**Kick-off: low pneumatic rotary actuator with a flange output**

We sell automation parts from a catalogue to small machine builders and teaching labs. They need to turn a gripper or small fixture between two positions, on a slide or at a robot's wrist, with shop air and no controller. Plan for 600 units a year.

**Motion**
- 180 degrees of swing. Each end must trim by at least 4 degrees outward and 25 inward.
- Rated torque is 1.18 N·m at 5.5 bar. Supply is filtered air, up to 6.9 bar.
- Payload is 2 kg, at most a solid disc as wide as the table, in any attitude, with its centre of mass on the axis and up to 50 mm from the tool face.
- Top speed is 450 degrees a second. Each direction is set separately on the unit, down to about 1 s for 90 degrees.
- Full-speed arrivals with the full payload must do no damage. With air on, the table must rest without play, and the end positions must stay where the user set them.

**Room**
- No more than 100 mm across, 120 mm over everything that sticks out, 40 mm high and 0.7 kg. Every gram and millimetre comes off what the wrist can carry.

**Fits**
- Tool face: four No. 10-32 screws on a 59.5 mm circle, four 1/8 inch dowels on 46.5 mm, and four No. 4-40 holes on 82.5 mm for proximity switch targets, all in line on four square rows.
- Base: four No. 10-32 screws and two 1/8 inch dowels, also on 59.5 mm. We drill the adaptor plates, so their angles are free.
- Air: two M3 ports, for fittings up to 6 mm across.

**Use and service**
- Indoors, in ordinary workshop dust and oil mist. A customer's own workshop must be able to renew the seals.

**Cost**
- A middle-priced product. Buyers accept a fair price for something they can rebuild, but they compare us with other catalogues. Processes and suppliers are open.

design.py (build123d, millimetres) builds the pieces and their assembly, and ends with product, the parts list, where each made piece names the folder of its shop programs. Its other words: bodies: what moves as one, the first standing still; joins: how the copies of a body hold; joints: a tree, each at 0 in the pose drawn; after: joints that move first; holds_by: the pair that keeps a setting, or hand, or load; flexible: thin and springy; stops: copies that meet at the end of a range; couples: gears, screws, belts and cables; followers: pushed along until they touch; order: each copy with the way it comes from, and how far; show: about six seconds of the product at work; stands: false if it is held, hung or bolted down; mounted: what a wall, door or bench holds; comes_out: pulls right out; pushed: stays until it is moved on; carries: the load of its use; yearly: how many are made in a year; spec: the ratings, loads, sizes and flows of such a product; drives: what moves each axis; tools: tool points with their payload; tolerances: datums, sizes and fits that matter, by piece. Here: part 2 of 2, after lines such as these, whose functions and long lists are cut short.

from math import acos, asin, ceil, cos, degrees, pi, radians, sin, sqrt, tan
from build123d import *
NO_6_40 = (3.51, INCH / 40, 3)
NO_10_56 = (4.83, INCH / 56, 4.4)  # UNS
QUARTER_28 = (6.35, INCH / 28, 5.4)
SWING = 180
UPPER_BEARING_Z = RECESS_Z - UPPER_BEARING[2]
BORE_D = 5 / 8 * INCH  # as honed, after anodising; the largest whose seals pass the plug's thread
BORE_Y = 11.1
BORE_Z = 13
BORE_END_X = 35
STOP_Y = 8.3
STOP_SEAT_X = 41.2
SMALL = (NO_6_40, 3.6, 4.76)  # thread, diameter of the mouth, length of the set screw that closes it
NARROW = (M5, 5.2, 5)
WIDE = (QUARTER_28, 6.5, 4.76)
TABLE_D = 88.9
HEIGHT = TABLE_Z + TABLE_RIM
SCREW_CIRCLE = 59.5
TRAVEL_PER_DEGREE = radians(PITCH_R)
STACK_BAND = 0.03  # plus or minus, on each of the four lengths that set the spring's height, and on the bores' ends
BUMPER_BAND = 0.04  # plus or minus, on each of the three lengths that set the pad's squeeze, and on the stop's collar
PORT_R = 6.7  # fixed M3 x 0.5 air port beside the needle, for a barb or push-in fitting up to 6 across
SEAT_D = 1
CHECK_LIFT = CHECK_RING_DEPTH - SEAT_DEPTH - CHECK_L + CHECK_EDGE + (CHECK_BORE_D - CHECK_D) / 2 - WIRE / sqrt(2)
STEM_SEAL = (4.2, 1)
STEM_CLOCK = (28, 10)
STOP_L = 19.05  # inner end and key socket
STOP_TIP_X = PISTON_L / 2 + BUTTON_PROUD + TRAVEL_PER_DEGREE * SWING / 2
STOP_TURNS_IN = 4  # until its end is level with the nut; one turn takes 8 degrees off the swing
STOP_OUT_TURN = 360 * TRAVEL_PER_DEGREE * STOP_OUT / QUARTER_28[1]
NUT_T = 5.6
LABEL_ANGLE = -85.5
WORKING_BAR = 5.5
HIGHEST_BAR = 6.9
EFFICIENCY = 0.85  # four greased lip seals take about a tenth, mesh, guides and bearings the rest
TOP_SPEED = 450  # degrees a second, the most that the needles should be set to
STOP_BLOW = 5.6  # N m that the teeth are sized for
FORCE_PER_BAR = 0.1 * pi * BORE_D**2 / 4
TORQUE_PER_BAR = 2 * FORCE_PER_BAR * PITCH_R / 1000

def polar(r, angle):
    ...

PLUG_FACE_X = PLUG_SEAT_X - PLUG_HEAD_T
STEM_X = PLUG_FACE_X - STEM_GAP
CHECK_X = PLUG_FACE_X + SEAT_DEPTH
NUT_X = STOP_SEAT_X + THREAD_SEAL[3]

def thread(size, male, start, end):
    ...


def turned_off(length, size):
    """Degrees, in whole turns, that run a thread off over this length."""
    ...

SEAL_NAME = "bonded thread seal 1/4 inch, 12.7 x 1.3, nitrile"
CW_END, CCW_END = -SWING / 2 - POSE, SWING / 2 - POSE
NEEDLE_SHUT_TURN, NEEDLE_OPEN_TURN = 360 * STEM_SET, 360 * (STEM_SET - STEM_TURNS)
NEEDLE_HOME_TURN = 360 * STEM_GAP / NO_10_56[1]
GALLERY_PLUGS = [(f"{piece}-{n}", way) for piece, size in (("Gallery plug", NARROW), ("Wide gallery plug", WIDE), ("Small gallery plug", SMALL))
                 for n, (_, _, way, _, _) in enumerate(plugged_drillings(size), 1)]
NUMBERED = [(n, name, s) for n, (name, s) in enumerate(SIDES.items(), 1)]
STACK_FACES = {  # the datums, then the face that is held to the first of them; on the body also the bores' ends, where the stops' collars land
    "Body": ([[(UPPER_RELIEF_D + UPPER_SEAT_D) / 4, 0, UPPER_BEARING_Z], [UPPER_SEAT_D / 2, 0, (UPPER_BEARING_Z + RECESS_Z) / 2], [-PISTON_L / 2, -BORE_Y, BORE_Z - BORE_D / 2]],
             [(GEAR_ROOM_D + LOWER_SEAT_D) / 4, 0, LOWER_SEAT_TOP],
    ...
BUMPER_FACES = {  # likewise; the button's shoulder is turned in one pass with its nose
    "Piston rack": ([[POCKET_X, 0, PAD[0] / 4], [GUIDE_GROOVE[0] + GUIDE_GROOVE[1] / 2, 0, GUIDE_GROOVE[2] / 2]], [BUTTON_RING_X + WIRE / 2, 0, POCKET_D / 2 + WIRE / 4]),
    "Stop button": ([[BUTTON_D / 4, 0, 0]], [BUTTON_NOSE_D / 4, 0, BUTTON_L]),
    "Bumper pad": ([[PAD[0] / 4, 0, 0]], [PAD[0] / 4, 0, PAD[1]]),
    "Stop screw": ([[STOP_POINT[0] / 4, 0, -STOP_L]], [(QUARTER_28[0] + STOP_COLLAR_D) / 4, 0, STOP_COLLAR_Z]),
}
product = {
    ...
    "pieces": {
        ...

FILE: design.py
        "Stem seal": {"bought": "ORING {}x{}".format(*STEM_SEAL), "material": "rubber NBR"},
        "Guide ring": {"bought": "split piston guide ring for a 5/8 inch bore, 1.2 x 1", "material": "acetal (POM)", "finish": "white plastic", "grams": 0.08, "flexible": True},
        "Lock nut": {"bought": "hexagon nut 1/4-28 UNF, 7/16 across flats", "material": "stainless steel", "finish": "stainless steel", "grams": 3.2,
                     "threads": [thread(QUARTER_28, False, (0, 0, 0), (0, 0, NUT_T))]},
        "Thread seal ring": {"bought": SEAL_NAME, "material": "zinc steel", "finish": "zinc steel", "grams": 0.7},
        "Thread seal lip": {"bought": SEAL_NAME, "material": "rubber NBR", "finish": "black rubber", "grams": 0.05},
        "Gallery plug": {"bought": f"ISO4026 M5x{NARROW[2]}", "finish": "blackened steel"},
        "Wide gallery plug": {"bought": "socket set screw 1/4-28 UNF x 3/16, flat point", "material": "alloy steel", "finish": "blackened steel", "grams": 0.8,
                              "threads": [thread(QUARTER_28, True, (0, 0, 0), (0, 0, -WIDE[2]))]},
        "Small gallery plug": {"bought": "socket set screw No. 6-40 UNF x 3/16, flat point", "material": "alloy steel", "finish": "blackened steel", "grams": 0.25,
                               "threads": [thread(NO_6_40, True, (0, 0, 0), (0, 0, -SMALL[2]))]},
    },
    "tolerances": {piece: {"datums": datums, "features": [{"at": face, "place": band} for face in held]}
                   for faces, band in ((STACK_FACES, STACK_BAND), (BUMPER_FACES, BUMPER_BAND)) for piece, (datums, *held) in faces.items()},
    "bodies": {
        "frame": ["Body-1"],
        "table": ["Table-1", "Pinion-1", "Upper bearing inner ring-1", "Lower bearing inner ring-1", "Preload spring-1", "Retaining washer-1", "Retaining screw-1"],
        **{f"{name} rack": [f"Piston rack-{n}", f"Bumper pad-{n}", f"Stop button-{n}", f"Button ring-{n}",
                            *[f"{ring}-{k}" for ring in ("Piston seal", "Guide ring") for k in (2 * n - 1, 2 * n)]] for n, name, _ in NUMBERED},
        **{f"{name} needle": [f"Needle stem-{n}", f"Stem seal-{n}", f"Needle clip-{n}", f"Locking pellet-{2 * n - 1}", f"Locking pellet-{2 * n}"] for n, name, _ in NUMBERED},
        **{f"{name} check": [f"Check seat-{n}", f"Check seal-{n}"] for n, name, _ in NUMBERED},
        **{f"{name} stop": [f"Stop screw-{n}"] for n, name, _ in NUMBERED},
        **{f"{name} nut": [f"Lock nut-{n}"] for n, name, _ in NUMBERED},
    },
    "joins": [
        ["Pinion-1", "Table-1", "press"],
        *[[f"Locking pellet-{k}", f"Needle stem-{n}", "press"] for n, _, _ in NUMBERED for k in (2 * n - 1, 2 * n)],
        ["Upper bearing inner ring-1", "Table-1", "press"],
        ["Lower bearing outer ring-1", "Body-1", "press"],
        ["Label-1", "Body-1", "glue"],
        *[[plug, "Body-1", "glue"] for plug, _ in GALLERY_PLUGS],  # anaerobic thread sealant
        *[[f"End plug-{n}", "Body-1", "glue"] for n, _, _ in NUMBERED],  # removable thread locker
        ["Retaining screw-1", "Pinion-1", "glue"],  # removable thread locker
    ],
    "joints": [
        # the swing as the stops are set; with both backed out by five eighths of a turn it is 190 degrees
        {"name": "table", "type": "hinge", "on": "frame", "moves": "table", "at": [0, 0, UPPER_BEARING_Z], "axis": [0, 0, 1], "range": [CW_END, CCW_END]},
        *[{"name": f"{name} rack", "type": "slide", "on": "frame", "moves": f"{name} rack", "at": [0, s * BORE_Y, BORE_Z], "axis": [-s, 0, 0],
           "range": [TRAVEL_PER_DEGREE * CW_END, TRAVEL_PER_DEGREE * CCW_END]} for _, name, s in NUMBERED],
        *[{"name": f"{name} needle", "type": "screw", "on": "frame", "moves": f"{name} needle", "at": [STEM_X, s * BORE_Y, BORE_Z], "axis": [1, 0, 0],
           "pitch": NO_10_56[1], "range": [NEEDLE_OPEN_TURN, NEEDLE_HOME_TURN], "holds_by": [f"Locking pellet-{2 * n}", f"End plug-{n}"]} for n, name, s in NUMBERED],
        *[{"name": f"{name} check", "type": "slide", "on": "frame", "moves": f"{name} check", "at": [CHECK_X, s * BORE_Y, BORE_Z], "axis": [1, 0, 0],
           "range": [0, CHECK_LIFT], "holds_by": "load"} for _, name, s in NUMBERED],
        *[{"name": f"{name} stop", "type": "screw", "on": "frame", "moves": f"{name} stop", "at": [STOP_SEAT_X, s * STOP_Y, BORE_Z], "axis": [1, 0, 0],
           "pitch": QUARTER_28[1], "range": [-360 * STOP_TURNS_IN, STOP_OUT_TURN],
           "after": {f"{name} nut": 360 * STOP_TURNS_IN}, "holds_by": [f"Lock nut-{n}", f"Thread seal ring-{n}"]} for n, name, s in NUMBERED],
        *[{"name": f"{name} nut", "type": "screw", "on": f"{name} stop", "moves": f"{name} nut", "at": [NUT_X, s * STOP_Y, BORE_Z], "axis": [1, 0, 0],
           "pitch": QUARTER_28[1], "range": [0, turned_off(STOP_TIP_X + STOP_L - NUT_X, QUARTER_28)], "comes_out": True} for _, name, s in NUMBERED],
    ],
    "couples": [{"follows": f"{name} rack", "drive": "table", "ratio": TRAVEL_PER_DEGREE, "between": [f"Piston rack-{n}", "Pinion-1"]} for n, name, _ in NUMBERED],
    "followers": [{"joint": f"{name} check", "between": [f"Check seat-{n}", f"Needle stem-{n}"], "pushed": True} for n, name, _ in NUMBERED],
    "stops": [
        {"joint": "table", "at": CCW_END, "between": ["Stop button-1", "Stop screw-1"]},
        {"joint": "table", "at": CW_END, "between": ["Stop button-2", "Stop screw-2"]},
        *[stop for n, name, _ in NUMBERED for stop in (
            {"joint": f"{name} needle", "at": NEEDLE_OPEN_TURN, "between": [f"Needle clip-{n}", f"End plug-{n}"]},
            {"joint": f"{name} needle", "at": NEEDLE_HOME_TURN, "between": [f"Needle stem-{n}", f"End plug-{n}"]},
            {"joint": f"{name} check", "at": 0, "between": [f"Check seat-{n}", f"End plug-{n}"]},
            {"joint": f"{name} check", "at": CHECK_LIFT, "between": [f"Check seat-{n}", f"Check ring-{n}"]},
            {"joint": f"{name} stop", "at": STOP_OUT_TURN, "between": [f"Stop screw-{n}", "Body-1"]})],
    ],
    # Supply: filtered air, 3 to 6.9 bar, from an outside 5/2 valve behind a soft-start valve. The near port turns the table anticlockwise, the far port back.
    # Each needle meters the air that leaves by its port, and so sets the speed of one direction alone.
    # Rated at 5.5 bar, peak at 6.9 bar; against a stop the free piston alone holds the table, with half of that.
    "drives": [{"joint": "table", "by": ["Body-1", "Piston rack-1"], "rated": round(EFFICIENCY * WORKING_BAR * TORQUE_PER_BAR, 2),
                "peak": round(EFFICIENCY * HIGHEST_BAR * TORQUE_PER_BAR, 2), "speed": TOP_SPEED, "brake": False}],
    "tools": [{"on": "Table-1", "at": [0, 0, HEIGHT], "payload_kg": 2}],
    "order": [
        {"put": ["Body-1"]},
        *[{"put": [plug], "from": list(-way), "travel": 16} for plug, way in GALLERY_PLUGS],
        {"put": ["Stop screw-1", "Stop screw-2"], "from": [-1, 0, 0], "travel": 100},  # through the bores, for their collars
        # the pistons go in greased, on the setting gauge, which stays on the plug seats until the table is in mesh
        *[step for n, name, _ in NUMBERED for step in (
            {"group": f"{name} piston", "steps": [
                {"put": [f"Piston rack-{n}"]},
                *[{"put": [f"{piece}-{n}"], "from": [1, 0, 0], "travel": 8} for piece in ("Bumper pad", "Stop button", "Button ring")],
                *[{"put": [f"{ring}-{k}"], "from": [way, 0, 0], "travel": 8} for ring in ("Piston seal", "Guide ring") for k, way in ((2 * n - 1, -1), (2 * n, 1))]]},
            {"put": [f"@{name} piston"], "from": [-1, 0, 0], "travel": 75})],
        {"put": ["Lower bearing outer ring-1", "Lower bearing inner ring-1"], "from": [0, 0, -1], "travel": 10},  # it stands between the pistons' heads
        {"group": "output", "steps": [
            {"put": ["Table-1"]},
            {"put": ["Pinion-1"], "from": [0, 0, 1], "travel": 35},
            {"put": ["Upper bearing outer ring-1", "Upper bearing inner ring-1"], "from": [0, 0, -1], "travel": 28}]},
        {"put": ["@output"], "from": [0, 0, 1], "travel": 32},
        {"group": "retainer", "steps": [
            {"put": ["Retaining screw-1"]},
            {"put": ["Retaining washer-1"], "from": [0, 0, 1], "travel": 10},
            {"put": ["Preload spring-1"], "from": [0, 0, 1], "travel": 10}]},
        {"put": ["@retainer"], "from": [0, 0, -1], "travel": 12},
        {"put": ["Plug seal-1", "Plug seal-2"], "from": [-1, 0, 0], "travel": 12},
        *[step for n, name, _ in NUMBERED for step in (
            {"group": f"{name} stem", "steps": [
                {"put": [f"Needle stem-{n}"]},
                {"put": [f"Stem seal-{n}"], "from": [1, 0, 0], "travel": 10},
                *[{"put": [f"Locking pellet-{k}"], "from": [0, *polar(way, -STEM_CLOCK[n - 1])], "travel": 4} for k, way in ((2 * n - 1, -1), (2 * n, 1))]]},
            {"group": f"{name} seat", "steps": [
                {"put": [f"Check seat-{n}"]},
                {"put": [f"Check seal-{n}"], "from": [1, 0, 0], "travel": 4}]},
            {"group": f"{name} valve", "steps": [
                {"put": [f"End plug-{n}"]},
                {"put": [f"@{name} stem"], "from": [-1, 0, 0], "travel": 12},
                *[{"put": [piece], "from": [1, 0, 0], "travel": 8} for piece in (f"Needle clip-{n}", f"@{name} seat", f"Check ring-{n}")]]},
            {"put": [f"@{name} valve"], "from": [-1, 0, 0], "travel": 12})],
        *[{"put": [f"Thread seal ring-{n}", f"Thread seal lip-{n}"], "from": [1, 0, 0], "travel": 12} for n, _, _ in NUMBERED],
        {"put": ["Lock nut-1", "Lock nut-2"], "from": [1, 0, 0], "travel": 12},
        {"put": ["Label-1"], "from": [*polar(1, LABEL_ANGLE), 0], "travel": 12},
    ],
    "show": [
        {"move": {"table": CCW_END}, "seconds": 0.7}, {"move": {"table": CCW_END}, "seconds": 0.4},
        {"move": {"table": CW_END}, "seconds": 1.4}, {"move": {"table": CW_END}, "seconds": 0.4},
        {"move": {"table": CCW_END}, "seconds": 1.4}, {"move": {"table": CCW_END}, "seconds": 0.4},
        {"move": {"table": 0}, "seconds": 0.9},
    ],
    "stands": False,
    "mounted": ["Body-1"],
    "carries": [{"on": ["Table-1"], "newtons": 20}],
    "spec": {
        "grams": 600,
        "size": [107.5, TABLE_D, HEIGHT],
        "work": [{"drive": "near rack", "by": "fluid", "out": "table", "travel": SWING, "newtons": round(1000 * EFFICIENCY * WORKING_BAR * TORQUE_PER_BAR),
                  "rated": round(2 * WORKING_BAR * FORCE_PER_BAR)}],  # both pistons together
        "loads": [{"joint": "table", "newton_metres": STOP_BLOW}, {"in": "Body-1", "bar": HIGHEST_BAR}],
        "mates": [["Table-1", f"PCD {SCREW_CIRCLE}"], ["Body-1", f"PCD {SCREW_CIRCLE}"], ["End plug-1", "M3"], ["End plug-2", "M3"]],
        "flows": [{"of": "air", "bar": HIGHEST_BAR, "in": [PLUG_FACE_X + 1, s * BORE_Y, BORE_Z + PORT_R], "out": [BORE_END_X - 1, -s * (BORE_Y + BORE_D / 4), BORE_Z],
                   "open": {f"{name} check": CHECK_LIFT}, "shut": {f"{name} needle": NEEDLE_SHUT_TURN, f"{name} check": 0}, "bore": SEAT_D} for _, name, s in NUMBERED],
    },
}
